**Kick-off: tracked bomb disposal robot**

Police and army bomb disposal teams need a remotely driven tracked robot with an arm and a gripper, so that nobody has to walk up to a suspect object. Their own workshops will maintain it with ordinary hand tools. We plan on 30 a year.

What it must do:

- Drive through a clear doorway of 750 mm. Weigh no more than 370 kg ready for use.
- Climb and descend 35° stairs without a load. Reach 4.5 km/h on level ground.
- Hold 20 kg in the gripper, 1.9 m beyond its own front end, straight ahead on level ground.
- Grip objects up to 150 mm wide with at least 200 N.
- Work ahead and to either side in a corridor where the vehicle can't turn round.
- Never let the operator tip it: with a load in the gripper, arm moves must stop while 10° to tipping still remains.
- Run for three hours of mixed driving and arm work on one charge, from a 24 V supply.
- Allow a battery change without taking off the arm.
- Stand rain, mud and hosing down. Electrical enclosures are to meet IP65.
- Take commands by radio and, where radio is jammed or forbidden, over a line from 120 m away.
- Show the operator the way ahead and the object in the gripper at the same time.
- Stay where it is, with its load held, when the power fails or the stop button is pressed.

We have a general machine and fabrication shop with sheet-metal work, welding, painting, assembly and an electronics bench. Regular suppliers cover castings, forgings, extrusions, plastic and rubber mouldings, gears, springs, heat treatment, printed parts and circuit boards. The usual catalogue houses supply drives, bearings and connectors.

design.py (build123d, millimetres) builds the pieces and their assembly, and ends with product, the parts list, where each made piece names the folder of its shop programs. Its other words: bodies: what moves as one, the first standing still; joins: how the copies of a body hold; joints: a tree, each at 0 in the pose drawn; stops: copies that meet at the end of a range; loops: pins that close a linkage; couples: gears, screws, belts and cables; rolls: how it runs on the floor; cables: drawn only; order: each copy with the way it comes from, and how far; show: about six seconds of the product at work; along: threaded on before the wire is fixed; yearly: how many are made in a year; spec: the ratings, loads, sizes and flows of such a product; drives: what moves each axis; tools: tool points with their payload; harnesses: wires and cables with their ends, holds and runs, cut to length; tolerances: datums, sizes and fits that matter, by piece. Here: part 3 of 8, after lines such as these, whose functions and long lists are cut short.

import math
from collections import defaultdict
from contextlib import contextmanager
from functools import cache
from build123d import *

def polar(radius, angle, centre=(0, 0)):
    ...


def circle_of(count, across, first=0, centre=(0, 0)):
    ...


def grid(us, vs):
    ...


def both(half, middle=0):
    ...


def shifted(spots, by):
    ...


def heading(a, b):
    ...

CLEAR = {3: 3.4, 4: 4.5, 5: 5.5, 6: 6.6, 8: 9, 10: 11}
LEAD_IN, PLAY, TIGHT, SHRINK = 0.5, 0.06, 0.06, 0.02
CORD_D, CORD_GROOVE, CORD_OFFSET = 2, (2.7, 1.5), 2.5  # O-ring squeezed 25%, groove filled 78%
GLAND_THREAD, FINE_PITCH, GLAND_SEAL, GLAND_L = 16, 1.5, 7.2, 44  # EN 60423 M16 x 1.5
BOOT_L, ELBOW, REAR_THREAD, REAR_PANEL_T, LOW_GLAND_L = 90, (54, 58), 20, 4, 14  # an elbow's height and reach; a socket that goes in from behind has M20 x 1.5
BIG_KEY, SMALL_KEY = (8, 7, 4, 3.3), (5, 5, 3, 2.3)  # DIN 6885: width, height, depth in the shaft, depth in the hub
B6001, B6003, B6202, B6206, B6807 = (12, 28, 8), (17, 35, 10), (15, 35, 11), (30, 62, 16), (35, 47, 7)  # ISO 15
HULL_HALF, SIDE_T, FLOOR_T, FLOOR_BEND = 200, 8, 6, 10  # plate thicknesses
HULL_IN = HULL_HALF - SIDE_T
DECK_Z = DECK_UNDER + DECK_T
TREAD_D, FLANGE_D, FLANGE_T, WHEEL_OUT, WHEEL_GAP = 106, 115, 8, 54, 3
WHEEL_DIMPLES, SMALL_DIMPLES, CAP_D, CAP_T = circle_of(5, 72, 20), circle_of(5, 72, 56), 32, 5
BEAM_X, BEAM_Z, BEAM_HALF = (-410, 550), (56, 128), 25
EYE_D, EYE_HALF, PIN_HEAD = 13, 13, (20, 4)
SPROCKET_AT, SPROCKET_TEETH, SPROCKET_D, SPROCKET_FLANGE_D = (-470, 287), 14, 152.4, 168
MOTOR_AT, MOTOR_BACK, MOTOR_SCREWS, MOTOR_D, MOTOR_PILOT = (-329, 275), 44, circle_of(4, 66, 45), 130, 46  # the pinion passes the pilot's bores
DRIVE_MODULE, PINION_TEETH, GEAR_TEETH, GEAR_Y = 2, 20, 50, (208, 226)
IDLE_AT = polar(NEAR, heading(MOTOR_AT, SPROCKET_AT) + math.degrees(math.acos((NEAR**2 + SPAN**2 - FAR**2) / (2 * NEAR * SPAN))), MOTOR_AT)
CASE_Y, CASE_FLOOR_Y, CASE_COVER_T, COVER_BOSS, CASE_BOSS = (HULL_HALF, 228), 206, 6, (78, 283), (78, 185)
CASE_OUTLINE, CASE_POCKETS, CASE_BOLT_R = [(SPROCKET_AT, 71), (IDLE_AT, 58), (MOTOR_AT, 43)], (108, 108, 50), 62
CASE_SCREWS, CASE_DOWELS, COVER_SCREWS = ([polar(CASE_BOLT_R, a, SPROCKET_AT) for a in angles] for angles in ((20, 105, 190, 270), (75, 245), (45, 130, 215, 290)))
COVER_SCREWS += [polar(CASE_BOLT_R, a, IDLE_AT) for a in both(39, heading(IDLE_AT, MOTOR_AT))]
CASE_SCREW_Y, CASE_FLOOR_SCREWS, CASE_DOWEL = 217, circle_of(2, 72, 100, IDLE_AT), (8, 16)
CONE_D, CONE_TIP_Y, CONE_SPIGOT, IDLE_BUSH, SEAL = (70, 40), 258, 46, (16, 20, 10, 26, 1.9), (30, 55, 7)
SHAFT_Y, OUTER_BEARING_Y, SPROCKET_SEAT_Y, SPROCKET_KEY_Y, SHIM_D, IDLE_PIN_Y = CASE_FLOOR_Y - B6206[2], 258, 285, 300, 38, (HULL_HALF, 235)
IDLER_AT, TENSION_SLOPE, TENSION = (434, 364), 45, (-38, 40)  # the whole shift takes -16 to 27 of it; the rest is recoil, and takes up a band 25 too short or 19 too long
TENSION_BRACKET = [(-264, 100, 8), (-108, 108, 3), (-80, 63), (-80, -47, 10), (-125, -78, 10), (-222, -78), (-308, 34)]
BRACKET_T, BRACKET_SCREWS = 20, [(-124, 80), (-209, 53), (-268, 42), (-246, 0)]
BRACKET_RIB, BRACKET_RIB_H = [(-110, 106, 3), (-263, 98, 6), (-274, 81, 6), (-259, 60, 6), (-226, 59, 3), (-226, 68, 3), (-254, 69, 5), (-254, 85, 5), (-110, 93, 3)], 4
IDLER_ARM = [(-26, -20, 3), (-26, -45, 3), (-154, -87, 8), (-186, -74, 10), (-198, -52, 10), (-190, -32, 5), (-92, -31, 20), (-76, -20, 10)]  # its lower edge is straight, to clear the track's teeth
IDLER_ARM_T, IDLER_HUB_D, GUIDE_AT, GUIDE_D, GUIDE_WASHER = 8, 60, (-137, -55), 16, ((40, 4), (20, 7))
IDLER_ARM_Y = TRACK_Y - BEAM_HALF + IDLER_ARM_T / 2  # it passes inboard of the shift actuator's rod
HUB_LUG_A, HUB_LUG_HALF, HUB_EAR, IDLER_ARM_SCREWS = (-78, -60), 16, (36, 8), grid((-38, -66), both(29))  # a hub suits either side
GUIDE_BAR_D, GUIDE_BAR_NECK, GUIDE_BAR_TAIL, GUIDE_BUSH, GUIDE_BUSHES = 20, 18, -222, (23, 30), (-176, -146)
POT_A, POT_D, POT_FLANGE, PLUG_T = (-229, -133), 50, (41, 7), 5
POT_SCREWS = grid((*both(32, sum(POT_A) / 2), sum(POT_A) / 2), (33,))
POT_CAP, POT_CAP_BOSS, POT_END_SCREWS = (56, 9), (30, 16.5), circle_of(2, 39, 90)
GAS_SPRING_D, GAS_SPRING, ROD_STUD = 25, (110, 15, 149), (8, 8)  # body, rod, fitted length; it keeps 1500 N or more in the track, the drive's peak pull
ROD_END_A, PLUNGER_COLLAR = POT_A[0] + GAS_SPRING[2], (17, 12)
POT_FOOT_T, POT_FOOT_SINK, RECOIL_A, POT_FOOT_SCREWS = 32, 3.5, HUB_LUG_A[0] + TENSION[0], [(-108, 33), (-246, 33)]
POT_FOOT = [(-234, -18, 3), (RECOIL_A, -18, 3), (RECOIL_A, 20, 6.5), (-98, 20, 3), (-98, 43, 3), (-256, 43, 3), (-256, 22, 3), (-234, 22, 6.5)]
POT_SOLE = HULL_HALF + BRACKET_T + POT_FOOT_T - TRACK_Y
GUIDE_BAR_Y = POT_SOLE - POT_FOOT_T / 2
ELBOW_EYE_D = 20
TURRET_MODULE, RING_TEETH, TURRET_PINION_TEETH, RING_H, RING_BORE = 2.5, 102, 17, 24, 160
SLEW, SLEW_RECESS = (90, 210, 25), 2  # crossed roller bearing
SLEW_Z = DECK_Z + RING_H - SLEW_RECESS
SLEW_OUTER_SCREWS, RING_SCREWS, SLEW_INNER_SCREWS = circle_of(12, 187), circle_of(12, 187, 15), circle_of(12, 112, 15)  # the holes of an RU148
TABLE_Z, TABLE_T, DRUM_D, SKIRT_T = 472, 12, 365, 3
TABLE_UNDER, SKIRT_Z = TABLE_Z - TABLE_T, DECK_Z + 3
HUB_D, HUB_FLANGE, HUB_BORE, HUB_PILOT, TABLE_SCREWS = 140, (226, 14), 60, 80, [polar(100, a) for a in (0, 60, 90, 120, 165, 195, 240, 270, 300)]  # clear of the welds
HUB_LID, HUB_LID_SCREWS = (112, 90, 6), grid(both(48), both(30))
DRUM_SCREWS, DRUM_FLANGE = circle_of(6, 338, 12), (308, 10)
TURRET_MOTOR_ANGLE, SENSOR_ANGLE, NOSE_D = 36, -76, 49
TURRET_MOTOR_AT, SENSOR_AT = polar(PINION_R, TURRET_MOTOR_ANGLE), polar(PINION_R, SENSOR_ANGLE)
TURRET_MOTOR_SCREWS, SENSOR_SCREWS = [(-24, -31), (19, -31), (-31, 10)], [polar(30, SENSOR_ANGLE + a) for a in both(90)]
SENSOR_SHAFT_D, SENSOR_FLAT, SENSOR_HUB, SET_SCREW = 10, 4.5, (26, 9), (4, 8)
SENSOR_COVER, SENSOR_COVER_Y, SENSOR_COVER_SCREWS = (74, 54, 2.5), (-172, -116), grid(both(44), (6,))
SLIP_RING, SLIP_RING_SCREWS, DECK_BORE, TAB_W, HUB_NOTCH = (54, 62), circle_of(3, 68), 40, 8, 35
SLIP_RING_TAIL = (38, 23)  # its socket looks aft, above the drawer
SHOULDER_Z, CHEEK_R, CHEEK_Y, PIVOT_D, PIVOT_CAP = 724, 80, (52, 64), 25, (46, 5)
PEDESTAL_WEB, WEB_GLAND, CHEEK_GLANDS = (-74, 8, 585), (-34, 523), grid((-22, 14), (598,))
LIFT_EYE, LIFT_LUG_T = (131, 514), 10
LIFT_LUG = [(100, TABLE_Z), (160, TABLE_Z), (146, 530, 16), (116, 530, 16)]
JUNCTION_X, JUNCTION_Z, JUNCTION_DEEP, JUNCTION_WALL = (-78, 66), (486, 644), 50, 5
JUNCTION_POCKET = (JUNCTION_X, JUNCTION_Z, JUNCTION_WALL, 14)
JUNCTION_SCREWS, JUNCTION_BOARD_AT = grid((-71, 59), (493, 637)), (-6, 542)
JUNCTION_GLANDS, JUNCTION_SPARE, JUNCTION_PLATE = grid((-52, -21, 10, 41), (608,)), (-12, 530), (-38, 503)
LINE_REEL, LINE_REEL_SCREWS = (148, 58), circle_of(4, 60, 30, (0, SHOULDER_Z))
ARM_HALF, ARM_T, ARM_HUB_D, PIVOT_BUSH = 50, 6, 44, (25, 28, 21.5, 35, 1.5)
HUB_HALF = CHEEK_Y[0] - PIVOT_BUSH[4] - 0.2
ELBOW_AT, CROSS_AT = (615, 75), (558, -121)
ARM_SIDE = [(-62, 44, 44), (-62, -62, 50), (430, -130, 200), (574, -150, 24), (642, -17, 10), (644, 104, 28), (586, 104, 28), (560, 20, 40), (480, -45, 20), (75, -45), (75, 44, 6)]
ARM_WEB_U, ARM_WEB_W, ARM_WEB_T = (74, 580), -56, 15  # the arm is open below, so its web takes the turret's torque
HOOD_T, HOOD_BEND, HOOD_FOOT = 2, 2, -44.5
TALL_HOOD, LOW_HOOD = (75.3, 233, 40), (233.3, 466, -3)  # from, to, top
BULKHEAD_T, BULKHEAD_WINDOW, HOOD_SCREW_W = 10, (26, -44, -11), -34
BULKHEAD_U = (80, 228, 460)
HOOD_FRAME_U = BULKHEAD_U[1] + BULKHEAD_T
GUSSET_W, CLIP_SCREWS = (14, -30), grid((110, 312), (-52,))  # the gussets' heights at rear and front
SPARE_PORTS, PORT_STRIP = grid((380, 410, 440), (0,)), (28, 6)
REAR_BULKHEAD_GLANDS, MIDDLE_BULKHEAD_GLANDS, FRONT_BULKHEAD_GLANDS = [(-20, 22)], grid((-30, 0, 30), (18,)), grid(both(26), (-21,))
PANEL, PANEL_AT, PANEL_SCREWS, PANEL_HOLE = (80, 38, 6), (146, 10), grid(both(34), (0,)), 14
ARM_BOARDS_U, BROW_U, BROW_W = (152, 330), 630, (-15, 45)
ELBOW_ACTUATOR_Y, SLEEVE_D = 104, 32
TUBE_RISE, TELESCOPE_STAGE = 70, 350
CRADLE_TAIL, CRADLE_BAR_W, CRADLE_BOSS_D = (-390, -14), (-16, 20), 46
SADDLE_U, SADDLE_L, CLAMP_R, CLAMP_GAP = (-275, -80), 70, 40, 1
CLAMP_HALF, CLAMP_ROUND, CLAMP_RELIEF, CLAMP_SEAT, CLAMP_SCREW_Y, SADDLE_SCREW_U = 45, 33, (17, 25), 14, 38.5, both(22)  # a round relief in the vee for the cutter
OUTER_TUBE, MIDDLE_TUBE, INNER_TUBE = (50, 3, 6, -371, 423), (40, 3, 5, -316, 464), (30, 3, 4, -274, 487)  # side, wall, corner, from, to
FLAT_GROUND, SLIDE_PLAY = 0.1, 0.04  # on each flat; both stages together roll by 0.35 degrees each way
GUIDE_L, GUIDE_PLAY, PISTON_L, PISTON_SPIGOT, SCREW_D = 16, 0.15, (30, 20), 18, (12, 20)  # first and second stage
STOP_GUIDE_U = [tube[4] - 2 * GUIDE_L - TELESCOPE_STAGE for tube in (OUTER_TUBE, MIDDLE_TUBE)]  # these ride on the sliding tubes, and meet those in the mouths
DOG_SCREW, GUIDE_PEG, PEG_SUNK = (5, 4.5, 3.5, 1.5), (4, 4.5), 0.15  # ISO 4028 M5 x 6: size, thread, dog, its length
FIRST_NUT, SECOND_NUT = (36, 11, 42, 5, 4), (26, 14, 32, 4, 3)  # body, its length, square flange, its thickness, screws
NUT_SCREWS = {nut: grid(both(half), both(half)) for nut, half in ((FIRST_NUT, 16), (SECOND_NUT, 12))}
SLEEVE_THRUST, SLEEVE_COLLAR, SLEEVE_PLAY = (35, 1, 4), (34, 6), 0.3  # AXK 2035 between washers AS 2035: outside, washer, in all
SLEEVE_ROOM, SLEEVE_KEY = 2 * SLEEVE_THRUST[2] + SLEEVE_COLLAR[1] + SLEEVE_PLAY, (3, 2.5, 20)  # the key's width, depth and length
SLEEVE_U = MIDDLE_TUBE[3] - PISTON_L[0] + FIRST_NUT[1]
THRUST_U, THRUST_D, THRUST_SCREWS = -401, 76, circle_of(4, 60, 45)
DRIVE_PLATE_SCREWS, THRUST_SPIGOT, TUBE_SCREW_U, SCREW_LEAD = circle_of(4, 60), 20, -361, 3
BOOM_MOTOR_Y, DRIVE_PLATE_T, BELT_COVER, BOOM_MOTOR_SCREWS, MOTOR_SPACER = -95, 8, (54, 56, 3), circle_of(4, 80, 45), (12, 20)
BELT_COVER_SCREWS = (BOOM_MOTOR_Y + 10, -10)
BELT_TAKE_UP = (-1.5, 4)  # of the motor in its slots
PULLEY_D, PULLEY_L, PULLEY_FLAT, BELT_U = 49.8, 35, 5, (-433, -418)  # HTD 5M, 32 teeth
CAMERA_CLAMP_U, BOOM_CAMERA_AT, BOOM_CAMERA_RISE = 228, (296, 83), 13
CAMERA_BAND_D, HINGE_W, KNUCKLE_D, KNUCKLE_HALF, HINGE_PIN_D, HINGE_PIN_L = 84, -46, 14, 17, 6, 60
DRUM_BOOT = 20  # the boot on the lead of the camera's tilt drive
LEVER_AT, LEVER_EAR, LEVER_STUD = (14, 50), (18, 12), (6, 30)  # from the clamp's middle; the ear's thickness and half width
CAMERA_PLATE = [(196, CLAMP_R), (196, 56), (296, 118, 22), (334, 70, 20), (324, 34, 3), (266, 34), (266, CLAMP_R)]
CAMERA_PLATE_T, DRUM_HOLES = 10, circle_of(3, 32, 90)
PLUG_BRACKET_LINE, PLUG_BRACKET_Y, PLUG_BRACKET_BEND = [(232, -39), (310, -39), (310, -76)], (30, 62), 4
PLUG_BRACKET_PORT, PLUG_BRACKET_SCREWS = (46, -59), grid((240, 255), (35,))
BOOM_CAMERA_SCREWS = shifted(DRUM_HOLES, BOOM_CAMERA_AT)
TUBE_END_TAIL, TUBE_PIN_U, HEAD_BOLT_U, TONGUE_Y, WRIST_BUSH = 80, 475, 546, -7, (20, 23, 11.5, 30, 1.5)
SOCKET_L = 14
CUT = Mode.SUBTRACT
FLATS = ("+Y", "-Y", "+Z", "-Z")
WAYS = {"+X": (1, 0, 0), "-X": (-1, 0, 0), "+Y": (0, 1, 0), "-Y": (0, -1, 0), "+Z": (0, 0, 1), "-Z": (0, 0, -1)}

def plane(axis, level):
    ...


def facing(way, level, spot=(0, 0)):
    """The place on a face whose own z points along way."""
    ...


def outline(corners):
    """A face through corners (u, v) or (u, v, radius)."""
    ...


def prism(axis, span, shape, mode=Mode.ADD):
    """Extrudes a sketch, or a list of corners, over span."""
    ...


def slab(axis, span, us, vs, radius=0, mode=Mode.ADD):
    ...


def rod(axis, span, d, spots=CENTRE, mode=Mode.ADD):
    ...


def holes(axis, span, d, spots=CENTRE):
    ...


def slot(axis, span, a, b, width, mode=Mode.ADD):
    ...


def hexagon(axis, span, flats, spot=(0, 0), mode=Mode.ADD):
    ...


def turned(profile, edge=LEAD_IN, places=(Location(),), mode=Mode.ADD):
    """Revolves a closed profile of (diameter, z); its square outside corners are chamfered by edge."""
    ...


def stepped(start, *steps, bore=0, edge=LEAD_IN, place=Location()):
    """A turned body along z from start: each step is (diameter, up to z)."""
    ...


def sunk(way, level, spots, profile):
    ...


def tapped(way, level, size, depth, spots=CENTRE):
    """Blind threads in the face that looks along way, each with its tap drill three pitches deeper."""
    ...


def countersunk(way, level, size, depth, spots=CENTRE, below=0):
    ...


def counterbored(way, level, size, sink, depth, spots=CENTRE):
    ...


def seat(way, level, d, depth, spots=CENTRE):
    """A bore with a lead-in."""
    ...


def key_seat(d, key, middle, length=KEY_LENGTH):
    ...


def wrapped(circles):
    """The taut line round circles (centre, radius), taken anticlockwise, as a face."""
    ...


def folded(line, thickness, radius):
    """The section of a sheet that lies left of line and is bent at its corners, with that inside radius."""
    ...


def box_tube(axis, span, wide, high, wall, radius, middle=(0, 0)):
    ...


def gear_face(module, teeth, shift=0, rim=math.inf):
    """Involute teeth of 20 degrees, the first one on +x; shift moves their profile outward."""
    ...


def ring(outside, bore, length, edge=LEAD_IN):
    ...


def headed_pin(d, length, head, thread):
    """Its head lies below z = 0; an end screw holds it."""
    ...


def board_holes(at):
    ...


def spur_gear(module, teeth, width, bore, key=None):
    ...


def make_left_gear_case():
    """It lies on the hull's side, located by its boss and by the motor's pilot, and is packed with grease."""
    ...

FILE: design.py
def make_left_case_cover():
    """Its boss reaches into the sprocket, and holds the outer bearing under the track's middle."""
    with BuildPart() as part:
        span = (CASE_Y[1], CASE_Y[1] + CASE_COVER_T)
        prism("Y", span, wrapped(CASE_OUTLINE))
        rod("Y", (span[1], COVER_BOSS[1]), COVER_BOSS[0], [SPROCKET_AT])
        rod("Y", (span[1], span[1] + 4), 2 * IDLE_BUSH[0], [IDLE_AT])
        holes("Y", (span[0], OUTER_BEARING_Y), B6206[1] + 1, [SPROCKET_AT])
        holes("Y", (OUTER_BEARING_Y, OUTER_BEARING_Y + B6206[2]), B6206[1] - SHRINK, [SPROCKET_AT])
        seat("+Y", COVER_BOSS[1], SEAL[1], COVER_BOSS[1] - span[0], [SPROCKET_AT])
        seat("-Y", span[0], IDLE_BUSH[0], IDLE_PIN_Y[1] + 0.3 - span[0], [IDLE_AT])
        seat("+Y", span[1], CONE_SPIGOT, CASE_COVER_T, [MOTOR_AT])
        holes("Y", span, CASE_DOWEL[0], CASE_DOWELS)
        countersunk("+Y", span[1], 6, CASE_COVER_T, COVER_SCREWS)
    return part.part


def mirrored(piece):
    with BuildPart() as part:
        mirror(piece, about=Plane.XZ)
    return part.part


def make_right_gear_case():
    return mirrored(make_left_gear_case())


def make_right_case_cover():
    return mirrored(make_left_case_cover())


def make_motor_cone():
    """It holds the bearing at the end of the motor's shaft; its H7 seat closes on that bearing when the cone is pressed into the cover."""
    with BuildPart() as part:
        start, foot, floor = CASE_Y[1], CASE_Y[1] + CASE_COVER_T, CASE_Y[1] + B6003[2]
        turned([(B6003[1], start), (CONE_SPIGOT + TIGHT, start), (CONE_SPIGOT + TIGHT, foot), (CONE_D[0], foot), (CONE_D[0], foot + 3), (CONE_D[1], CONE_TIP_Y),
                (0, CONE_TIP_Y), (0, floor + 3), (30, floor + 3), (30, floor), (B6003[1], floor)])
    return part.part


def make_traction_motor():
    with BuildPart() as part:
        stepped(MOTOR_BACK, (96, 68), (MOTOR_D, 136), (104, 140), (110, HULL_IN), (MOTOR_PILOT - PLAY, CASE_FLOOR_Y - 1), edge=1)
        holes("Z", (HULL_IN - 40, CASE_FLOOR_Y), B6003[0] + 5.1)
        holes("Z", (HULL_IN - 14, HULL_IN), 6, MOTOR_SCREWS)
    return part.part


def keyed_shaft(start, end, key_at, allowance):
    with BuildPart() as part:
        stepped(start, (B6003[0] + allowance, end))
        key_seat(B6003[0], SMALL_KEY, key_at)
    return part.part


def make_traction_shaft():
    with BuildPart() as part:
        add(keyed_shaft(HULL_IN - 40, CASE_Y[1] + B6003[2], sum(GEAR_Y) / 2, -0.01))  # g6
        stepped(HULL_IN - 40, (B6003[0] + 5, GEAR_Y[0]))
    return part.part


# ======== Track tensioner
def make_tension_bracket():
    with BuildPart() as part:
        span = both(BRACKET_T / 2)
        prism("Y", span, TENSION_BRACKET)
        holes("Y", span, FLANGE_D + 5, [(TENSION[0], 0)])  # clears the inner wheel at full recoil
        holes("Y", span, CLEAR[8], BRACKET_SCREWS)
        holes("Y", span, 8, POT_FOOT_SCREWS + POT_SCREWS[:2])
        holes("Y", span, 12, [GUIDE_AT])
    return part.part


def make_bracket_rib():
    with BuildPart() as part:
        prism("Y", both(BRACKET_RIB_H / 2), BRACKET_RIB)
    return part.part


def make_guide_washer():
    with BuildPart() as part:
        high = GUIDE_WASHER[1][1]
        stepped(0, *GUIDE_WASHER, edge=1)
        countersunk("+Z", high, 6, high)
    return part.part


def make_guide_post():
    """z runs outward from the bracket."""
    with BuildPart() as part:
        shoulder = IDLER_ARM_Y - IDLER_ARM_T / 2 - 0.2 - HULL_HALF - BRACKET_T
        end = shoulder + IDLER_ARM_T + 0.4
        stepped(-18, (12, -4), (9.4, 0), (CAP_D, shoulder), (GUIDE_D - 0.3, end))
        holes("X", both(CAP_D), CLEAR[8], [(0, shoulder / 2)])  # for a tommy bar
        tapped("+Z", end, 6, 15)
    return part.part


def make_idler_arm():
    with BuildPart() as part:
        span = both(IDLER_ARM_T / 2)
        prism("Y", span, IDLER_ARM)
        holes("Y", span, 6, IDLER_ARM_SCREWS[::2])
        slot("Y", span, *((GUIDE_AT[0] - travel, GUIDE_AT[1]) for travel in TENSION), GUIDE_D, CUT)
    return part.part


def make_idler_hub():
    """y runs outward from the track's middle. Its lug reaches in past the inner wheel, and holds the guide bar."""
    with BuildPart() as part:
        back, (ear_half, ear_t), face = HUB_LUG_A[0], HUB_EAR, IDLER_ARM_T - BEAM_HALF
        rod("Y", both(BEAM_HALF), IDLER_HUB_D)
        slab("Y", (GUIDE_BAR_Y - 14, face), HUB_LUG_A, both(HUB_LUG_HALF))
        corners = [(-36, ear_half - 8), (back + 8, ear_half - 8), (back + 8, 8 - ear_half), (-36, 8 - ear_half)]
        prism("Y", (face, face + ear_t), wrapped([((0, 0), IDLER_HUB_D / 2), *((corner, 8) for corner in corners)]))
        holes("Y", both(BEAM_HALF), B6202[1] - 5)
        seat("+Y", BEAM_HALF, B6202[1] - SHRINK, B6202[2])
        seat("-Y", -BEAM_HALF, B6202[1] - SHRINK, B6202[2])
        holes("X", (-IDLER_HUB_D / 2, 0), 10)
        holes("X", HUB_LUG_A, GUIDE_BAR_NECK, [(GUIDE_BAR_Y, 0)])
        holes("Y", (face, face + ear_t), CLEAR[6], IDLER_ARM_SCREWS)
    return part.part


def make_guide_bar():
    with BuildPart() as part:
        stepped(GUIDE_BAR_TAIL, (GUIDE_BAR_D, HUB_LUG_A[0]), (GUIDE_BAR_NECK + TIGHT, HUB_LUG_A[1]), edge=0.4)  # ground bar, h7
    return part.part


def pot_section(span, d):
    """Round, with a flat sole toward the foot; y runs outward from the track's middle."""
    rod("X", span, d)
    slab("X", span, (-d, POT_SOLE), both(d), mode=CUT)


def make_spring_pot():
    """Its ends are alike, so that it suits either side."""
    with BuildPart() as part:
        (reach, thickness), middle = POT_FLANGE, sum(POT_A) / 2
        span = both(POT_A[1] - middle)
        pot_section(span, POT_D)
        prism("X", span, [(POT_SOLE, 0), (0, 0), (0, POT_D / 2), (POT_SOLE + thickness, POT_D / 2), (POT_SOLE + thickness, reach), (POT_SOLE, reach)])
        holes("X", span, GAS_SPRING_D + 1)
        tapped("-X", span[0], 4, 12, POT_END_SCREWS)
        tapped("+X", span[1], 4, 12, POT_END_SCREWS)
        holes("Y", (POT_SOLE, 0), CLEAR[8], shifted(POT_SCREWS, (-middle, 0)))
    return part.part


def make_pot_plug():
    with BuildPart() as part:
        pot_section((-PLUG_T, 0), POT_D)
        countersunk("-X", -PLUG_T, 4, PLUG_T, POT_END_SCREWS)
    return part.part


def make_pot_cap():
    """It keeps the gas spring in its pot."""
    with BuildPart() as part:
        (d, thickness), (boss_d, boss_h) = POT_CAP, POT_CAP_BOSS
        pot_section((0, thickness), d)
        rod("X", (0, boss_h), boss_d)
        holes("X", (0, boss_h), GAS_SPRING[1] + 1)
        holes("X", (0, POT_A[0] + GAS_SPRING[0] + 0.3 - POT_A[1]), GAS_SPRING_D + 1)
        counterbored("+X", thickness, 4, 4, thickness, POT_END_SCREWS)
    return part.part


def make_plunger():
    """It is screwed onto the gas spring's rod, and into the idler's hub."""
    with BuildPart() as part:
        hub, (collar_d, collar_l) = -IDLER_HUB_D / 2, PLUNGER_COLLAR
        stepped(ROD_END_A, (GAS_SPRING[1], hub - collar_l), (collar_d, hub), (7.8, hub + 3), (10, hub + 14))
        tapped("-Z", ROD_END_A, ROD_STUD[0], ROD_STUD[1] + 3)
        holes("X", both(collar_d), CLEAR[5], [(0, hub - collar_l / 2)])  # for a tommy bar
    return part.part


def make_gas_spring():
    with BuildPart() as part:
        length, rod_d, _ = GAS_SPRING
        stepped(0, (GAS_SPRING_D, length))
        holes("Z", (6, length - 12), rod_d + 4.1)
        holes("Z", (6, length), rod_d + 0.1)
    return part.part


def make_gas_spring_rod():
    with BuildPart() as part:
        _, rod_d, fitted = GAS_SPRING
        stepped(8 - TENSION[0], (rod_d + 4, 18 - TENSION[0]), (rod_d, fitted), (ROD_STUD[0], fitted + ROD_STUD[1]))
    return part.part


def make_pot_foot():
    """The guide bar runs in it."""
    with BuildPart() as part:
        span = both(POT_FOOT_T / 2)
        prism("Y", span, POT_FOOT)
        holes("X", (POT_FOOT[0][0], RECOIL_A), GUIDE_BUSH[0])
        holes("Y", span, CLEAR[8], POT_FOOT_SCREWS + POT_SCREWS[:2])
        holes("Y", span, 8, POT_SCREWS[2:])
        for face in span:
            holes("Y", both(POT_FOOT_SINK, face), 15, POT_FOOT_SCREWS)  # the hub passes over the heads
    return part.part


# ======== Turret
def at_motor(spots):
    """From the turret motor's own axes to the table's."""
    return [polar(math.hypot(*s), heading((0, 0), s) + TURRET_MOTOR_ANGLE, TURRET_MOTOR_AT) for s in spots]


def make_ring_gear():
    with BuildPart() as part:
        prism("Z", (0, RING_H), gear_face(TURRET_MODULE, RING_TEETH))
        holes("Z", (0, RING_H), RING_BORE)
        seat("+Z", RING_H, SLEW[1], SLEW_RECESS)
        holes("Z", (0, RING_H), 8, SLEW_OUTER_SCREWS + RING_SCREWS)
    return part.part


def slew_ring(inside, outside, screws):
    with BuildPart() as part:
        high, race = SLEW[2], 148
        if outside:
            turned([(race + 0.1, 0), (outside, 0), (outside, high), (race + 0.1, high), (race + 0.1, 17), (race + 9.1, 12.5), (race + 0.1, 8)])
            counterbored("+Z", high, 8, 9, high, screws)
        else:
            turned([(inside, 0), (race, 0), (race, 8), (race + 9, 12.5), (race, 17), (race, high), (inside, high)])
            holes("Z", (0, high), 8, screws)
    return part.part


def make_slew_outer():
    return slew_ring(0, SLEW[1], SLEW_OUTER_SCREWS)


def make_slew_inner():
    return slew_ring(SLEW[0], 0, SLEW_INNER_SCREWS)


def make_turret_hub():
    with BuildPart() as part:
        foot = SLEW_Z + SLEW[2]
        stepped(foot - 4, (SLEW[0] - PLAY, foot), (HUB_D, TABLE_UNDER - HUB_FLANGE[1]), (HUB_FLANGE[0], TABLE_UNDER), (HUB_PILOT - 0.4, TABLE_UNDER + 5), bore=HUB_BORE)
        counterbored("+Z", TABLE_UNDER, 8, 9, TABLE_UNDER - foot, SLEW_INNER_SCREWS)
        holes("Z", (foot, TABLE_UNDER), 8, TABLE_SCREWS)
        slab("Z", (foot - 4, TABLE_UNDER + 5), (0, HUB_NOTCH), both(TAB_W / 2), mode=CUT)
    return part.part


def sensor_cover_screws():
    return shifted(SENSOR_COVER_SCREWS, SENSOR_AT)


def make_turret_table():
    with BuildPart() as part:
        span = (TABLE_UNDER, TABLE_Z)
        rod("Z", span, DRUM_D)
        holes("Z", span, HUB_PILOT)
        holes("Z", span, CLEAR[8], TABLE_SCREWS)
        holes("Z", span, CLEAR[6], DRUM_SCREWS)
        holes("Z", span, NOSE_D + 0.3, [TURRET_MOTOR_AT, SENSOR_AT])
        holes("Z", span, 8, at_motor(TURRET_MOTOR_SCREWS))
        holes("Z", span, 4, shifted(SENSOR_SCREWS, SENSOR_AT) + sensor_cover_screws() + HUB_LID_SCREWS)
    return part.part


def make_hub_lid():
    """It shuts the turret's middle above the slip ring."""
    with BuildPart() as part:
        length, wide, thickness = HUB_LID
        slab("Z", (0, thickness), both(length / 2), both(wide / 2), 10)
        holes("Z", (0, thickness), GLAND_THREAD)
        holes("Z", (0, thickness), CLEAR[4], HUB_LID_SCREWS)
    return part.part


def make_drum_flange():
    with BuildPart() as part:
        span = (TABLE_UNDER - DRUM_FLANGE[1], TABLE_UNDER)
        rod("Z", span, DRUM_D - 2 * SKIRT_T)
        holes("Z", span, DRUM_FLANGE[0])
        holes("Z", span, NOSE_D + 0.5, [TURRET_MOTOR_AT, SENSOR_AT])
        holes("Z", span, 6, DRUM_SCREWS)
    return part.part


def make_drum_skirt():
    return ring(DRUM_D, DRUM_D - 2 * SKIRT_T, TABLE_UNDER - SKIRT_Z, 0)


def cheek(right):
    with BuildPart() as part:
        span = both((CHEEK_Y[1] - CHEEK_Y[0]) / 2)
        slab("Y", span, both(CHEEK_R), (TABLE_Z, SHOULDER_Z))
        rod("Y", span, 2 * CHEEK_R, [(0, SHOULDER_Z)])
        holes("Y", span, PIVOT_D, [(0, SHOULDER_Z)])
        if right:
            holes("Y", span, GLAND_THREAD, CHEEK_GLANDS)
            holes("Y", span, 5, JUNCTION_SCREWS + LINE_REEL_SCREWS)
            holes("Y", span, 3, board_holes(JUNCTION_BOARD_AT))
    return part.part


def make_left_cheek():
    return cheek(False)


def make_right_cheek():
    return cheek(True)


def make_pedestal_web():
    with BuildPart() as part:
        back, thickness, top = PEDESTAL_WEB
        slab("X", (back, back + thickness), both(CHEEK_Y[0]), (TABLE_Z, top))
        holes("X", (back, back + thickness), GLAND_THREAD, [WEB_GLAND])
    return part.part


def make_lift_lug():
    with BuildPart() as part:
        prism("Y", both(LIFT_LUG_T / 2), LIFT_LUG)
        holes("Y", both(LIFT_LUG_T / 2), EYE_D, [LIFT_EYE])
    return part.part


def make_junction_cover():
    """It opens toward +y, where it lies on the cheek."""
    with BuildPart() as part:
        deep, wall = JUNCTION_DEEP, JUNCTION_WALL
        slab("Y", (-deep, 0), JUNCTION_X, JUNCTION_Z, 5)
        prism("Y", (wall - deep, 0), notched(*JUNCTION_POCKET), CUT)
        cord_groove(0, JUNCTION_POCKET)
        counterbored("-Y", -deep, 5, 5, deep, JUNCTION_SCREWS)
        holes("Y", (-deep, 0), GLAND_THREAD, [*JUNCTION_GLANDS, JUNCTION_SPARE])
    return part.part


def notched(us, vs, wall, land, grow=0):
    """A pocket that leaves a thin wall at its sides, and a land for screws above and below."""
    left, right, low, high = us[0] + wall - grow, us[1] - wall + grow, vs[0] + land - grow, vs[1] - land + grow
    return [(u, v, 8.5 + grow) for u, v in ((left, low), (right, low), (right, high), (left, high))]


def cord_groove(level, pocket):
    outside, inside = (outline(notched(*pocket, grow)) for grow in both(CORD_GROOVE[0] / 2, CORD_OFFSET)[::-1])
    prism("Y", (level - CORD_GROOVE[1], level), outside - inside, CUT)


def make_cord_ring(pocket):
    """It lies on the floor of its groove, whose face is y = 0."""
    with BuildPart() as part:
        way = (plane("Y", CORD_D / 2 - CORD_GROOVE[1]) * outline(notched(*pocket, CORD_OFFSET))).wire()
        sweep(Plane(way @ 0, z_dir=way % 0) * Face(Wire.make_circle(CORD_D / 2)), way)
    return part.part

def make_sensor_cover():
    with BuildPart() as part:
        (wide, high, wall), x = SENSOR_COVER, SENSOR_AT[0]
        slot("Z", (0, 4), *sensor_cover_screws(), 14)
        for inset, mode in ((0, Mode.ADD), (wall, CUT)):
            half, top = wide / 2 - inset, high - inset
            prism("Y", (SENSOR_COVER_Y[0] + inset, SENSOR_COVER_Y[1] - inset), [(x - half, 0), (x + half, 0), (x + half, top, half - 1), (x - half, top, half - 1)], mode)
        holes("Z", (0, 4), CLEAR[4], sensor_cover_screws())
        slot("X", (x, x + wide), (SENSOR_AT[1] - 9, -10), (SENSOR_AT[1] - 9, 14), 7, CUT)
    return part.part


def make_turret_motor():
    """It stands on z = 0, with its nose down through the table."""
    with BuildPart() as part:
        nose = DECK_Z + RING_H + 3 - TABLE_Z
        prism("Z", (0, 10), [(-34, -40, 8), (29, -40, 8), (29, 40, 8), (-14, 40, 8), (-39, 18, 8), (-39, -2, 8)])
        slab("Z", (10, 108), (-17, 33), both(23), 8)
        stepped(23, (60, 100), (50, 108), edge=2, place=facing("+Y", 0, (8, 72)))
        rod("Z", (nose, 0), NOSE_D)
        holes("Z", (nose, nose + 40), B6003[0] + 0.1)
        holes("Z", (0, 10), CLEAR[8], TURRET_MOTOR_SCREWS)
    return part.part


def make_turret_motor_shaft():
    return keyed_shaft(DECK_Z + 2, DECK_Z + RING_H + 43, DECK_Z + 2 + RING_H / 2, 0.012)  # m5


def make_turret_pinion():
    return spur_gear(TURRET_MODULE, TURRET_PINION_TEETH, RING_H, B6003[0] - SHRINK, SMALL_KEY)


def make_sensor_pinion():
    with BuildPart() as part:
        hub_d, hub_l = SENSOR_HUB
        prism("Z", (0, RING_H / 2), gear_face(TURRET_MODULE, TURRET_PINION_TEETH))
        rod("Z", (-hub_l, 0), hub_d)
        seat("+Z", RING_H / 2, SENSOR_SHAFT_D, RING_H / 2 + hub_l)
        holes("X", (0, hub_d), SET_SCREW[0], [(0, -hub_l / 2)])
    return part.part


def make_sensor_shaft():
    with BuildPart() as part:
        stepped(-SENSOR_HUB[1], (SENSOR_SHAFT_D - 0.02, RING_H / 2 + 23))
        slab("Z", (-SENSOR_HUB[1], RING_H / 4), (SENSOR_FLAT, SENSOR_SHAFT_D), both(SENSOR_SHAFT_D), mode=CUT)
    return part.part


def make_set_screw():
    with BuildPart() as part:
        size, length = SET_SCREW
        stepped(-length, (size, 0), edge=0.4)
        hexagon("Z", (-3, 0), size / 2, mode=CUT)
    return part.part


def make_turret_sensor():
    with BuildPart() as part:
        nose = DECK_Z + RING_H + 3 - TABLE_Z
        stepped(nose, (20, -TABLE_T), (NOSE_D, 4), (36, 32))
        slot("Z", (0, 4), *SENSOR_SCREWS, 9)
        holes("Z", (0, 4), CLEAR[4], SENSOR_SCREWS)
        holes("Z", (nose, nose + 20), 10.2)
    return part.part


def make_slip_ring_stator():
    with BuildPart() as part:
        stepped(-SLIP_RING_TAIL[1], (SLIP_RING_TAIL[0], 0), (78, 4), (SLIP_RING[0], SLIP_RING[1]))
        holes("Z", (0, 4), CLEAR[4], SLIP_RING_SCREWS)
        holes("Z", (10, SLIP_RING[1]), 26.1)
        holes("Z", (10, 50.1), 34.1)
    return part.part


def make_slip_ring_rotor():
    """Its torque tab lies in a notch of the turret hub."""
    with BuildPart() as part:
        top = TABLE_UNDER - DECK_Z - 10
        stepped(0, (34, 40), (26, top + 5))
        slab("Z", (top - 8, top + 4), (0, HUB_NOTCH - 0.3), both(TAB_W / 2 - 0.1))
    return part.part


def make_line_reel():
    with BuildPart() as part:
        d, wide = LINE_REEL
        stepped(0, (76, 8), (d, 11), (d - 16, wide - 3), (d, wide), (72, wide + 8), (22, wide + 22), (14, wide + 34))
        holes("Z", (0, 7), PIVOT_CAP[0] + 2)
        holes("Z", (0, wide + 8), CLEAR[5], shifted(LINE_REEL_SCREWS, (0, -SHOULDER_Z)))
    return part.part


# ======== Lower arm
def make_arm_side():
    with BuildPart() as part:
        span = both(ARM_T / 2)
        prism("Y", span, ARM_SIDE)
        holes("Y", span, ARM_HUB_D + 0.3, [(0, 0), ELBOW_AT])
        holes("Y", span, PIVOT_D, [CROSS_AT])
        holes("Y", span, 4, CLIP_SCREWS)
    return part.part


def make_arm_gusset():
    """Under the tall hood it carries the depth of the arm's root on to the middle bulkhead."""
    with BuildPart() as part:
        rear, front = BULKHEAD_U[0] + BULKHEAD_T / 2, BULKHEAD_U[1] - BULKHEAD_T / 2
        prism("Y", both(ARM_T / 2), [(rear, ARM_WEB_W), (front, ARM_WEB_W), (front, GUSSET_W[1]), (rear, GUSSET_W[0])])
        slab("Y", both(ARM_T / 2), both(5, CLIP_SCREWS[0][0]), both(9, ARM_WEB_W), 3, CUT)  # clears the screw's tip
    return part.part


def make_arm_web():
    with BuildPart() as part:
        span = (ARM_WEB_W - ARM_WEB_T, ARM_WEB_W)
        slab("Z", span, ARM_WEB_U, both(ARM_HALF - ARM_T))
        for u in ARM_BOARDS_U:
            tapped("+Z", ARM_WEB_W, 3, 6, board_holes((u, 0)))
    return part.part


def make_arm_brow():
    with BuildPart() as part:
        slab("X", (BROW_U, BROW_U + ARM_T), both(ARM_HALF - ARM_T), BROW_W)
    return part.part


def make_arm_hub():
    return ring(ARM_HUB_D, PIVOT_BUSH[1], 2 * HUB_HALF)


def bulkhead(top, glands, screws, window=False):
    with BuildPart() as part:
        span, low, high = both(BULKHEAD_T / 2), ARM_HALF - ARM_T, ARM_HALF - HOOD_T
        prism("X", span, [(-low, ARM_WEB_W), (low, ARM_WEB_W), (low, HOOD_FOOT), (high, HOOD_FOOT), (high, top - HOOD_T, 3), (-high, top - HOOD_T, 3), (-high, HOOD_FOOT), (-low, HOOD_FOOT)])
        if glands:
            holes("X", span, GLAND_THREAD, glands)
        if window:
            slab("X", span, both(BULKHEAD_WINDOW[0]), BULKHEAD_WINDOW[1:], 8, CUT)
        tapped("+Y", high, 4, 9, grid((0,), screws))
        tapped("-Y", -high, 4, 9, grid((0,), screws))
    return part.part


def make_rear_bulkhead():
    return bulkhead(TALL_HOOD[2], REAR_BULKHEAD_GLANDS, (HOOD_SCREW_W,))


def make_middle_bulkhead():
    return bulkhead(TALL_HOOD[2], MIDDLE_BULKHEAD_GLANDS, (HOOD_SCREW_W,), True)


def make_hood_frame():
    """The low hood's rear end lies on it."""
    return bulkhead(LOW_HOOD[2], [], (HOOD_SCREW_W,), True)


def make_front_bulkhead():
    return bulkhead(LOW_HOOD[2], FRONT_BULKHEAD_GLANDS, (HOOD_SCREW_W,))


def hood_line(size):
    return [(ARM_HALF, HOOD_FOOT), (ARM_HALF, size[2]), (-ARM_HALF, size[2]), (-ARM_HALF, HOOD_FOOT)]


def hood(size, screws, panels=False):
    with BuildPart() as part:
        prism("X", size[:2], folded(hood_line(size), HOOD_T, HOOD_BEND))
        holes("Y", both(ARM_HALF), CLEAR[4], grid(screws, (HOOD_SCREW_W,)))
        if panels:
            holes("Y", both(ARM_HALF), CLEAR[4], shifted(PANEL_SCREWS, PANEL_AT))
            holes("Y", both(ARM_HALF), PANEL_HOLE, [PANEL_AT])
    return part.part


def make_tall_hood():
    return hood(TALL_HOOD, BULKHEAD_U[:2], True)


def make_low_hood():
    with BuildPart() as part:
        add(hood(LOW_HOOD, (HOOD_FRAME_U, BULKHEAD_U[2])))
        holes("Z", (LOW_HOOD[2] - HOOD_T, LOW_HOOD[2]), PANEL_HOLE, SPARE_PORTS)
    return part.part


def make_port_strip():
    with BuildPart() as part:
        slot("Z", (0, PORT_STRIP[1]), SPARE_PORTS[0], SPARE_PORTS[-1], PORT_STRIP[0])
        holes("Z", (0, PORT_STRIP[1]), GLAND_THREAD, SPARE_PORTS)
    return part.part


def make_socket_panel():
    with BuildPart() as part:
        length, wide, thickness = PANEL
        slab("Z", (0, thickness), both(length / 2), both(wide / 2), 3)
        for x in both(21):
            slab("Z", (thickness, thickness + 2), both(11, x), both(11), 2)
            stepped(thickness, (15, 13), (20, 23), (6, 26), edge=1, place=Pos(x, 0))
        rod("Z", (thickness, 20), 10, grid((0,), both(9)))
        holes("Z", (0, thickness), 4, PANEL_SCREWS)
    return part.part


def make_pivot_pin():
    return headed_pin(PIVOT_D, 2 * CHEEK_Y[1], PIVOT_CAP, 8)


def make_pivot_cap():
    with BuildPart() as part:
        stepped(0, PIVOT_CAP)
        countersunk("+Z", PIVOT_CAP[1], 8, PIVOT_CAP[1])
    return part.part


def make_cross_shaft():
    """It carries an elbow actuator's eye on each end; one lies in the arm's head, one in the cradle's tail."""
    with BuildPart() as part:
        shoulder, end = both(EYE_HALF + 0.3, ELBOW_ACTUATOR_Y)
        stepped(-end, (ELBOW_EYE_D - PLAY, -shoulder), (PIVOT_D - PLAY, shoulder), (ELBOW_EYE_D - PLAY, end))
        tapped("+Z", end, 6, 14)
        tapped("-Z", -end, 6, 14)
    return part.part


def make_inner_sleeve():
    return ring(SLEEVE_D, PIVOT_D + 0.2, ARM_HALF - ARM_T - EYE_HALF - 0.4)


def make_outer_sleeve():
    return ring(SLEEVE_D, PIVOT_D + 0.2, ELBOW_ACTUATOR_Y - EYE_HALF - 0.3 - ARM_HALF)


def make_tail_sleeve():
    return ring(SLEEVE_D, PIVOT_D + 0.2, ELBOW_ACTUATOR_Y - EYE_HALF - 0.3 - CHEEK_Y[1])


# ======== Boom
def make_cradle_bar():
    with BuildPart() as part:
        span, (low, top), (tail_u, tail_w) = both((CHEEK_Y[1] - CHEEK_Y[0]) / 2), CRADLE_BAR_W, CRADLE_TAIL
        prism("Y", span, [(tail_u - 23, tail_w - 23, 22), (tail_u + 14, tail_w - 23, 12), (tail_u + 40, low, 20), (0, low), (0, top), (tail_u - 23, top, 34)])
        rod("Y", span, CRADLE_BOSS_D)
        holes("Y", span, PIVOT_D, [(0, 0), CRADLE_TAIL])
    return part.part


def clamp_screws(spread):
    return grid(spread, both(CLAMP_SCREW_Y))


def clamp_half(half_outline, way):
    """Half a clamp with a relieved vee for the tube; the gap between two halves lets their screws squeeze it."""
    with BuildPart() as part:
        span, corners = both(SADDLE_L / 2), [(CLAMP_HALF, way * CLAMP_GAP), *half_outline]
        prism("X", span, corners + [(-y, *rest) for y, *rest in corners[::-1]])
        prism("X", span, [(*corner, 8 * (k % 2)) for k, corner in enumerate(circle_of(4, OUTER_TUBE[0] * math.sqrt(2)))], CUT)
        holes("X", span, CLAMP_RELIEF[0], [(0, way * CLAMP_RELIEF[1])])
        if way < 0:
            tapped("+Z", -CLAMP_GAP, 5, 12, clamp_screws(SADDLE_SCREW_U))
        else:
            holes("Z", (0, CLAMP_SEAT), CLEAR[5], clamp_screws(SADDLE_SCREW_U))
            holes("Z", (0, CLAMP_R), 5)
    return part.part


def make_saddle():
    top = CRADLE_BAR_W[1] - TUBE_RISE
    return clamp_half([(CLAMP_HALF, top + 8, 10), (CHEEK_Y[0], top), (CHEEK_Y[0], top - 16)], -1)


def make_saddle_cap():
    return clamp_half([(CLAMP_HALF, CLAMP_SEAT), (CLAMP_ROUND, CLAMP_SEAT), (CLAMP_ROUND, CLAMP_R, 21)], 1)


def band_half(side, root):
    """Half of the camera's round band, with a relieved vee for the tube. The halves are hinged below it, and a lever draws them together above."""
    span, radius = both(SADDLE_L / 2), CAMERA_BAND_D / 2
    rod("X", span, CAMERA_BAND_D)
    slab("X", span, sorted((side * CLAMP_GAP, -side * radius)), both(radius), mode=CUT)
    prism("X", span, [(*corner, 8 * (1 - k % 2)) for k, corner in enumerate(circle_of(4, OUTER_TUBE[0] * math.sqrt(2)))], CUT)
    holes("X", span, CLAMP_RELIEF[0], [(side * CLAMP_RELIEF[1], 0)])
    prism("X", span, wrapped([((0, HINGE_W), KNUCKLE_D / 2), (root, 4)]))
    holes("X", span, CLAMP_RELIEF[0], [(-side * 5, HINGE_W + KNUCKLE_D)])
    holes("X", span, HINGE_PIN_D + 0.1 * (side < 0), [(0, HINGE_W)])


def knuckle_room(span):
    slab("X", span, both(KNUCKLE_D / 2 + 5), (2 * HINGE_W, 0), mode=CUT)


def make_camera_clamp():
    with BuildPart() as part:
        (u, w), (thick, half) = LEVER_AT, LEVER_EAR
        band_half(-1, (-20, -32))
        prism("Y", (-thick, -CLAMP_GAP), [(u - half, 36), (u + half, 36), (u + half, w + 10, 8), (u - half, w + 10, 8)])
        fillet(part.edges().filter_by(Axis.X).sort_by_distance((u, -thick, 36))[0], CLAMP_RELIEF[0] / 2)
        for end in (-1, 1):
            knuckle_room((end * KNUCKLE_HALF, end * SADDLE_L / 2))
        holes("Y", (-thick, 0), CLEAR[6], [LEVER_AT])
    return part.part


def make_camera_saddle():
    """The band's left half carries the camera's plate on top, and the plug's bracket underneath."""
    with BuildPart() as part:
        span, pad = both(SADDLE_L / 2), PLUG_BRACKET_LINE[0][1] + REAR_PANEL_T
        band_half(1, (27, -30))
        slab("X", span, (20, CAMERA_BAND_D / 2), (pad, -20), 2)
        slab("X", span, (34, CAMERA_BAND_D / 2), (-25, 0))
        fillet(part.edges().filter_by(Axis.X).sort_by_distance((0, 27, pad))[0], CLAMP_RELIEF[0] / 2)
        slab("X", span, both(CLAMP_R), (CLAMP_R, CAMERA_BAND_D), mode=CUT)
        knuckle_room(both(KNUCKLE_HALF + 0.2))
        tapped("-Z", pad, 4, 8, shifted(PLUG_BRACKET_SCREWS, (-CAMERA_CLAMP_U, 0)))
    return part.part


def make_plug_bracket():
    with BuildPart() as part:
        tab, under = PLUG_BRACKET_LINE[1]
        prism("Y", PLUG_BRACKET_Y, folded(PLUG_BRACKET_LINE, REAR_PANEL_T, PLUG_BRACKET_BEND))
        holes("X", (tab, tab + REAR_PANEL_T), REAR_THREAD, [PLUG_BRACKET_PORT])
        holes("Z", (under, under + REAR_PANEL_T), CLEAR[4], PLUG_BRACKET_SCREWS)
    return part.part


def make_clamp_lever():
    with BuildPart() as part:
        stepped(-LEVER_STUD[1], (LEVER_STUD[0], 0), (14, 6), (20, 22), (10, 24), edge=1)
        turned([(0, 0), (12, 0), (14, 60), (14, 80), (9, 86), (0, 86)], places=[facing("-X", 0, (0, 14))])
    return part.part


def make_camera_plate():
    with BuildPart() as part:
        span = both(CAMERA_PLATE_T / 2)
        prism("Y", span, CAMERA_PLATE)
        holes("Y", span, CLEAR[5], BOOM_CAMERA_SCREWS)
        holes("Y", span, 14, [BOOM_CAMERA_AT])
        holes("Y", span, LEVER_STUD[0], shifted([LEVER_AT], (CAMERA_CLAMP_U, 0)))
    return part.part


def boom_tube(size, ground=0):
    with BuildPart() as part:
        side, wall, corner, *span = size
        box_tube("X", span, side, side, wall, corner)
        if ground:
            slab("X", span, both(side / 2 - ground), both(side / 2 - ground), mode=Mode.INTERSECT)
    return part.part


def on_flats(d, *stations):
    """Holes in all four walls of a square tube."""
    for axis in "YZ":
        holes(axis, both(OUTER_TUBE[0]), d, grid(stations, (0,)))


def lining(tube):
    """Half the width of what fits inside a tube."""
    return tube[0] / 2 - tube[1] - GUIDE_PLAY


def make_outer_tube():
    with BuildPart() as part:
        add(boom_tube(OUTER_TUBE))
        on_flats(CLEAR[5], TUBE_SCREW_U)
        on_flats(DOG_SCREW[0], OUTER_TUBE[4] - GUIDE_L / 2)
    return part.part


def make_middle_tube():
    with BuildPart() as part:
        side, wall, _, tail, mouth = MIDDLE_TUBE
        add(boom_tube(MIDDLE_TUBE, FLAT_GROUND))
        on_flats(DOG_SCREW[0], mouth - GUIDE_L / 2)
        on_flats(GUIDE_PEG[0], STOP_GUIDE_U[0] + GUIDE_L / 2)
        for way in FLATS:
            countersunk(way, sum(WAYS[way]) * (side / 2 - FLAT_GROUND), 4, wall, [(tail + PISTON_SPIGOT / 2, 0)])
    return part.part


def make_inner_tube():
    with BuildPart() as part:
        add(boom_tube(INNER_TUBE, FLAT_GROUND))
        holes("Y", both(INNER_TUBE[0]), 8, [(TUBE_PIN_U, 0)])
        on_flats(GUIDE_PEG[0], STOP_GUIDE_U[1] + GUIDE_L / 2)
        on_flats(DOG_SCREW[0], INNER_TUBE[3] + PISTON_SPIGOT / 2)
    return part.part


def square(span, tube, inside, play, mode=Mode.ADD):
    """A prism that fits inside a tube, or round it, with play on each side."""
    side, wall, corner = tube[:3]
    half = side / 2 - wall - play if inside else side / 2 - FLAT_GROUND + play
    slab("X", span, both(half), both(half), corner - wall + 0.5 if inside else corner - 1, mode)


def guide(outer, inner):
    with BuildPart() as part:
        square((0, GUIDE_L), outer, True, GUIDE_PLAY)
        square((0, GUIDE_L), inner, False, SLIDE_PLAY, CUT)
        on_flats(GUIDE_PEG[0], GUIDE_L / 2)
    return part.part


def make_large_guide():
    return guide(OUTER_TUBE, MIDDLE_TUBE)


def make_small_guide():
    return guide(MIDDLE_TUBE, INNER_TUBE)


def make_guide_peg():
    return ring(GUIDE_PEG[0] + SHRINK, 0, GUIDE_PEG[1], 0.3)


def piston(outer, inner, length, nut, room):
    """It guides the tail of a tube, which ends on x = 0; its nut is screwed to its back."""
    with BuildPart() as part:
        square((-length, 0), outer, True, GUIDE_PLAY)
        square((0, PISTON_SPIGOT), inner, True, GUIDE_PLAY)
        holes("X", (-length, PISTON_SPIGOT), SCREW_D[1] + 0.5)
        seat("-X", -length, nut[0], nut[1] + room)
        tapped("-X", -length, nut[4], 8, NUT_SCREWS[nut])
    return part.part


def make_middle_piston():
    with BuildPart() as part:
        add(piston(OUTER_TUBE, MIDDLE_TUBE, PISTON_L[0], FIRST_NUT, SLEEVE_ROOM))
        on_flats(4, PISTON_SPIGOT / 2)
    return part.part


def make_inner_piston():
    with BuildPart() as part:
        add(piston(MIDDLE_TUBE, INNER_TUBE, PISTON_L[1], SECOND_NUT, LEAD_IN))
        on_flats(DOG_SCREW[2] + 0.2, PISTON_SPIGOT / 2)
    return part.part


def make_flange_nut(nut, screw_d):
    """Its flange bears on x = 0."""
    with BuildPart() as part:
        d, length, flange, flange_t, size = nut
        slab("X", (-flange_t, 0), both(flange / 2), both(flange / 2), 3)
        stepped(0, (d - PLAY, length), place=facing("+X", 0))
        holes("X", (-flange_t, length), screw_d + 0.1)
        countersunk("-X", -flange_t, size, flange_t, NUT_SCREWS[nut])
    return part.part


def make_thrust_housing():
    with BuildPart() as part:
        shoulder = OUTER_TUBE[3]
        rod("X", (THRUST_U, shoulder), THRUST_D)
        square((shoulder, shoulder + THRUST_SPIGOT), OUTER_TUBE, True, GUIDE_PLAY)
        holes("X", (THRUST_U, shoulder + THRUST_SPIGOT), SCREW_D[0] + 2)
        seat("-X", THRUST_U, B6001[1] - SHRINK, 2 * B6001[2])
        holes("X", (THRUST_U, THRUST_U + 2 * B6001[2] + 7), B6001[1] - 4)
        tapped("-X", THRUST_U, 5, 14, THRUST_SCREWS)
        for way in FLATS:
            tapped(way, sum(WAYS[way]) * (OUTER_TUBE[0] / 2 - OUTER_TUBE[1] - GUIDE_PLAY), 5, 10, [(TUBE_SCREW_U, 0)])
    return part.part


def stadium(span, radius, mode=Mode.ADD):
    slot("X", span, (BOOM_MOTOR_Y, 0), (0, 0), 2 * radius, mode)


def make_drive_plate():
    with BuildPart() as part:
        span, radius = (THRUST_U - DRIVE_PLATE_T, THRUST_U), BELT_COVER[0] - BELT_COVER[2]
        stadium(span, radius)
        holes("X", span, B6001[1] - 4, [(0, 0), (BOOM_MOTOR_Y + sum(BELT_TAKE_UP) / 2, 0)])
        holes("X", span, CLEAR[5], DRIVE_PLATE_SCREWS)
        for y, z in shifted(BOOM_MOTOR_SCREWS, (BOOM_MOTOR_Y, 0)):
            slot("X", span, *((y + by, z) for by in BELT_TAKE_UP), CLEAR[6], CUT)
        tapped("+Z", radius, 4, 8, grid((sum(span) / 2,), BELT_COVER_SCREWS))
        tapped("-Z", -radius, 4, 8, grid((sum(span) / 2,), BELT_COVER_SCREWS))
    return part.part


def make_belt_cover():
    with BuildPart() as part:
        radius, deep, wall = BELT_COVER
        stadium((THRUST_U - deep, THRUST_U), radius)
        fillet(part.faces().sort_by(Axis.X)[0].edges(), 3)
        stadium((THRUST_U - deep + wall, THRUST_U), radius - wall + 0.1, CUT)
        holes("Z", both(radius), CLEAR[4], grid((THRUST_U - DRIVE_PLATE_T / 2,), BELT_COVER_SCREWS))
    return part.part


def make_motor_spacer():
    return ring(MOTOR_SPACER[0], CLEAR[6], MOTOR_SPACER[1])


def make_boom_motor():
    """z runs forward from its face."""
    with BuildPart() as part:
        stepped(0, (100, 30), (92, 33), (100, 44), (92, 228), (22, 240), edge=1)
        screw_heads(9.5, *(Rot(0, 0, 45 + 90 * k) * facing("+X", 46, (0, z)) for k in range(4) for z in (56, 216)))
        holes("Z", (0, 14), 6, BOOM_MOTOR_SCREWS)
        holes("Z", (0, 25), B6001[0] + 0.1)
    return part.part


def flatted(start, *steps):
    """A shaft with a flat where its pulley sits."""
    with BuildPart() as part:
        stepped(start, *steps)
        slab("Z", (start, start + PULLEY_L), (PULLEY_FLAT, 9), both(9), mode=CUT)
        holes("Z", (start, start + 14), 6)
    return part.part


def make_boom_motor_shaft():
    return flatted(THRUST_U - PULLEY_L, (B6001[0], THRUST_U), (17, THRUST_U + 5), (B6001[0], THRUST_U + MOTOR_SPACER[1] + 25))


def make_telescope_screw():
    """The first stage. A keyway runs along its thread."""
    with BuildPart() as part:
        collar, (wide, deep, length) = THRUST_U + 2 * B6001[2], SLEEVE_KEY
        tip = SLEEVE_U + length + TELESCOPE_STAGE + 5
        add(flatted(THRUST_U - PULLEY_L, (B6001[0], collar), (17, collar + 5), (SCREW_D[0], tip)))
        slab("Z", (SLEEVE_U - 5, tip), (SCREW_D[0] / 2 - deep, SCREW_D[0]), both(wide / 2), mode=CUT)
    return part.part


def make_telescope_sleeve():
    """The hollow screw of the second stage. Its collar turns between two thrust bearings in the middle piston, and its key slides along the first screw."""
    with BuildPart() as part:
        collar, (wide, deep, length) = (SLEEVE_ROOM - SLEEVE_COLLAR[1]) / 2, SLEEVE_KEY
        stepped(LEAD_IN, (SCREW_D[1], collar), (SLEEVE_COLLAR[0], collar + SLEEVE_COLLAR[1]), (SCREW_D[1], INNER_TUBE[3] + TELESCOPE_STAGE - SLEEVE_U), bore=SCREW_D[0] + 0.1)
        slab("Z", (1, length), (SCREW_D[0] / 2 - deep + 0.2, SCREW_D[0] / 2 + 1), both((wide - PLAY) / 2))
    return part.part


def make_pulley():
    with BuildPart() as part:
        start = THRUST_U - PULLEY_L
        stepped(start, (PULLEY_D + 6, BELT_U[0] - 1), (PULLEY_D, BELT_U[1] + 1), (PULLEY_D + 6, BELT_U[1] + 2.5), (17, THRUST_U), bore=B6001[0])
        slab("Z", (start, THRUST_U), (PULLEY_FLAT, 6.5), both(4))
    return part.part


def make_boom_belt():
    with BuildPart() as part:
        stadium(BELT_U, PULLEY_D / 2 + 2)
        stadium(BELT_U, PULLEY_D / 2, CUT)
    return part.part


def screw_heads(d, *places):
    """The heads of a bought unit's own screws."""
    turned([(0, -2), (d, -2), (d, 0.1 * d), (0.65 * d, 0.3 * d), (0.35 * d, 0.3 * d), (0.35 * d, 0.1 * d), (0, 0.1 * d)], 0, places)


def socket(way, level, spot):
    """A bayonet socket on its square flange."""
    out = sum(WAYS[way])
    slab(way[1], (level, level + 3 * out), both(12, spot[0]), both(12, spot[1]), 2)
    rod(way[1], (level, level + SOCKET_L * out), 17, [spot])
    screw_heads(4.5, *(facing(way, level + 3 * out, corner) for corner in grid(both(9, spot[0]), both(9, spot[1]))))


def window(way, level, d, spot):
    """A lens or a lamp's glass, sunk in its bezel."""
    sunk(way, level, [spot], [(d, 0), (d - 4, 4), (0, 2)])


def make_camera_drum():
    """The boom camera's tilt drive, which bears on y = 0."""
    with BuildPart() as part:
        stepped(-DRUM_BOOT, (9, -CAMERA_PLATE_T - 3), (13, 0), (90, 3), (100, 12), (94, 16), (104, 26), (20, 40), edge=1, place=facing("+Y", 0))
        holes("Y", (0, 12), 5, DRUM_HOLES)
    return part.part
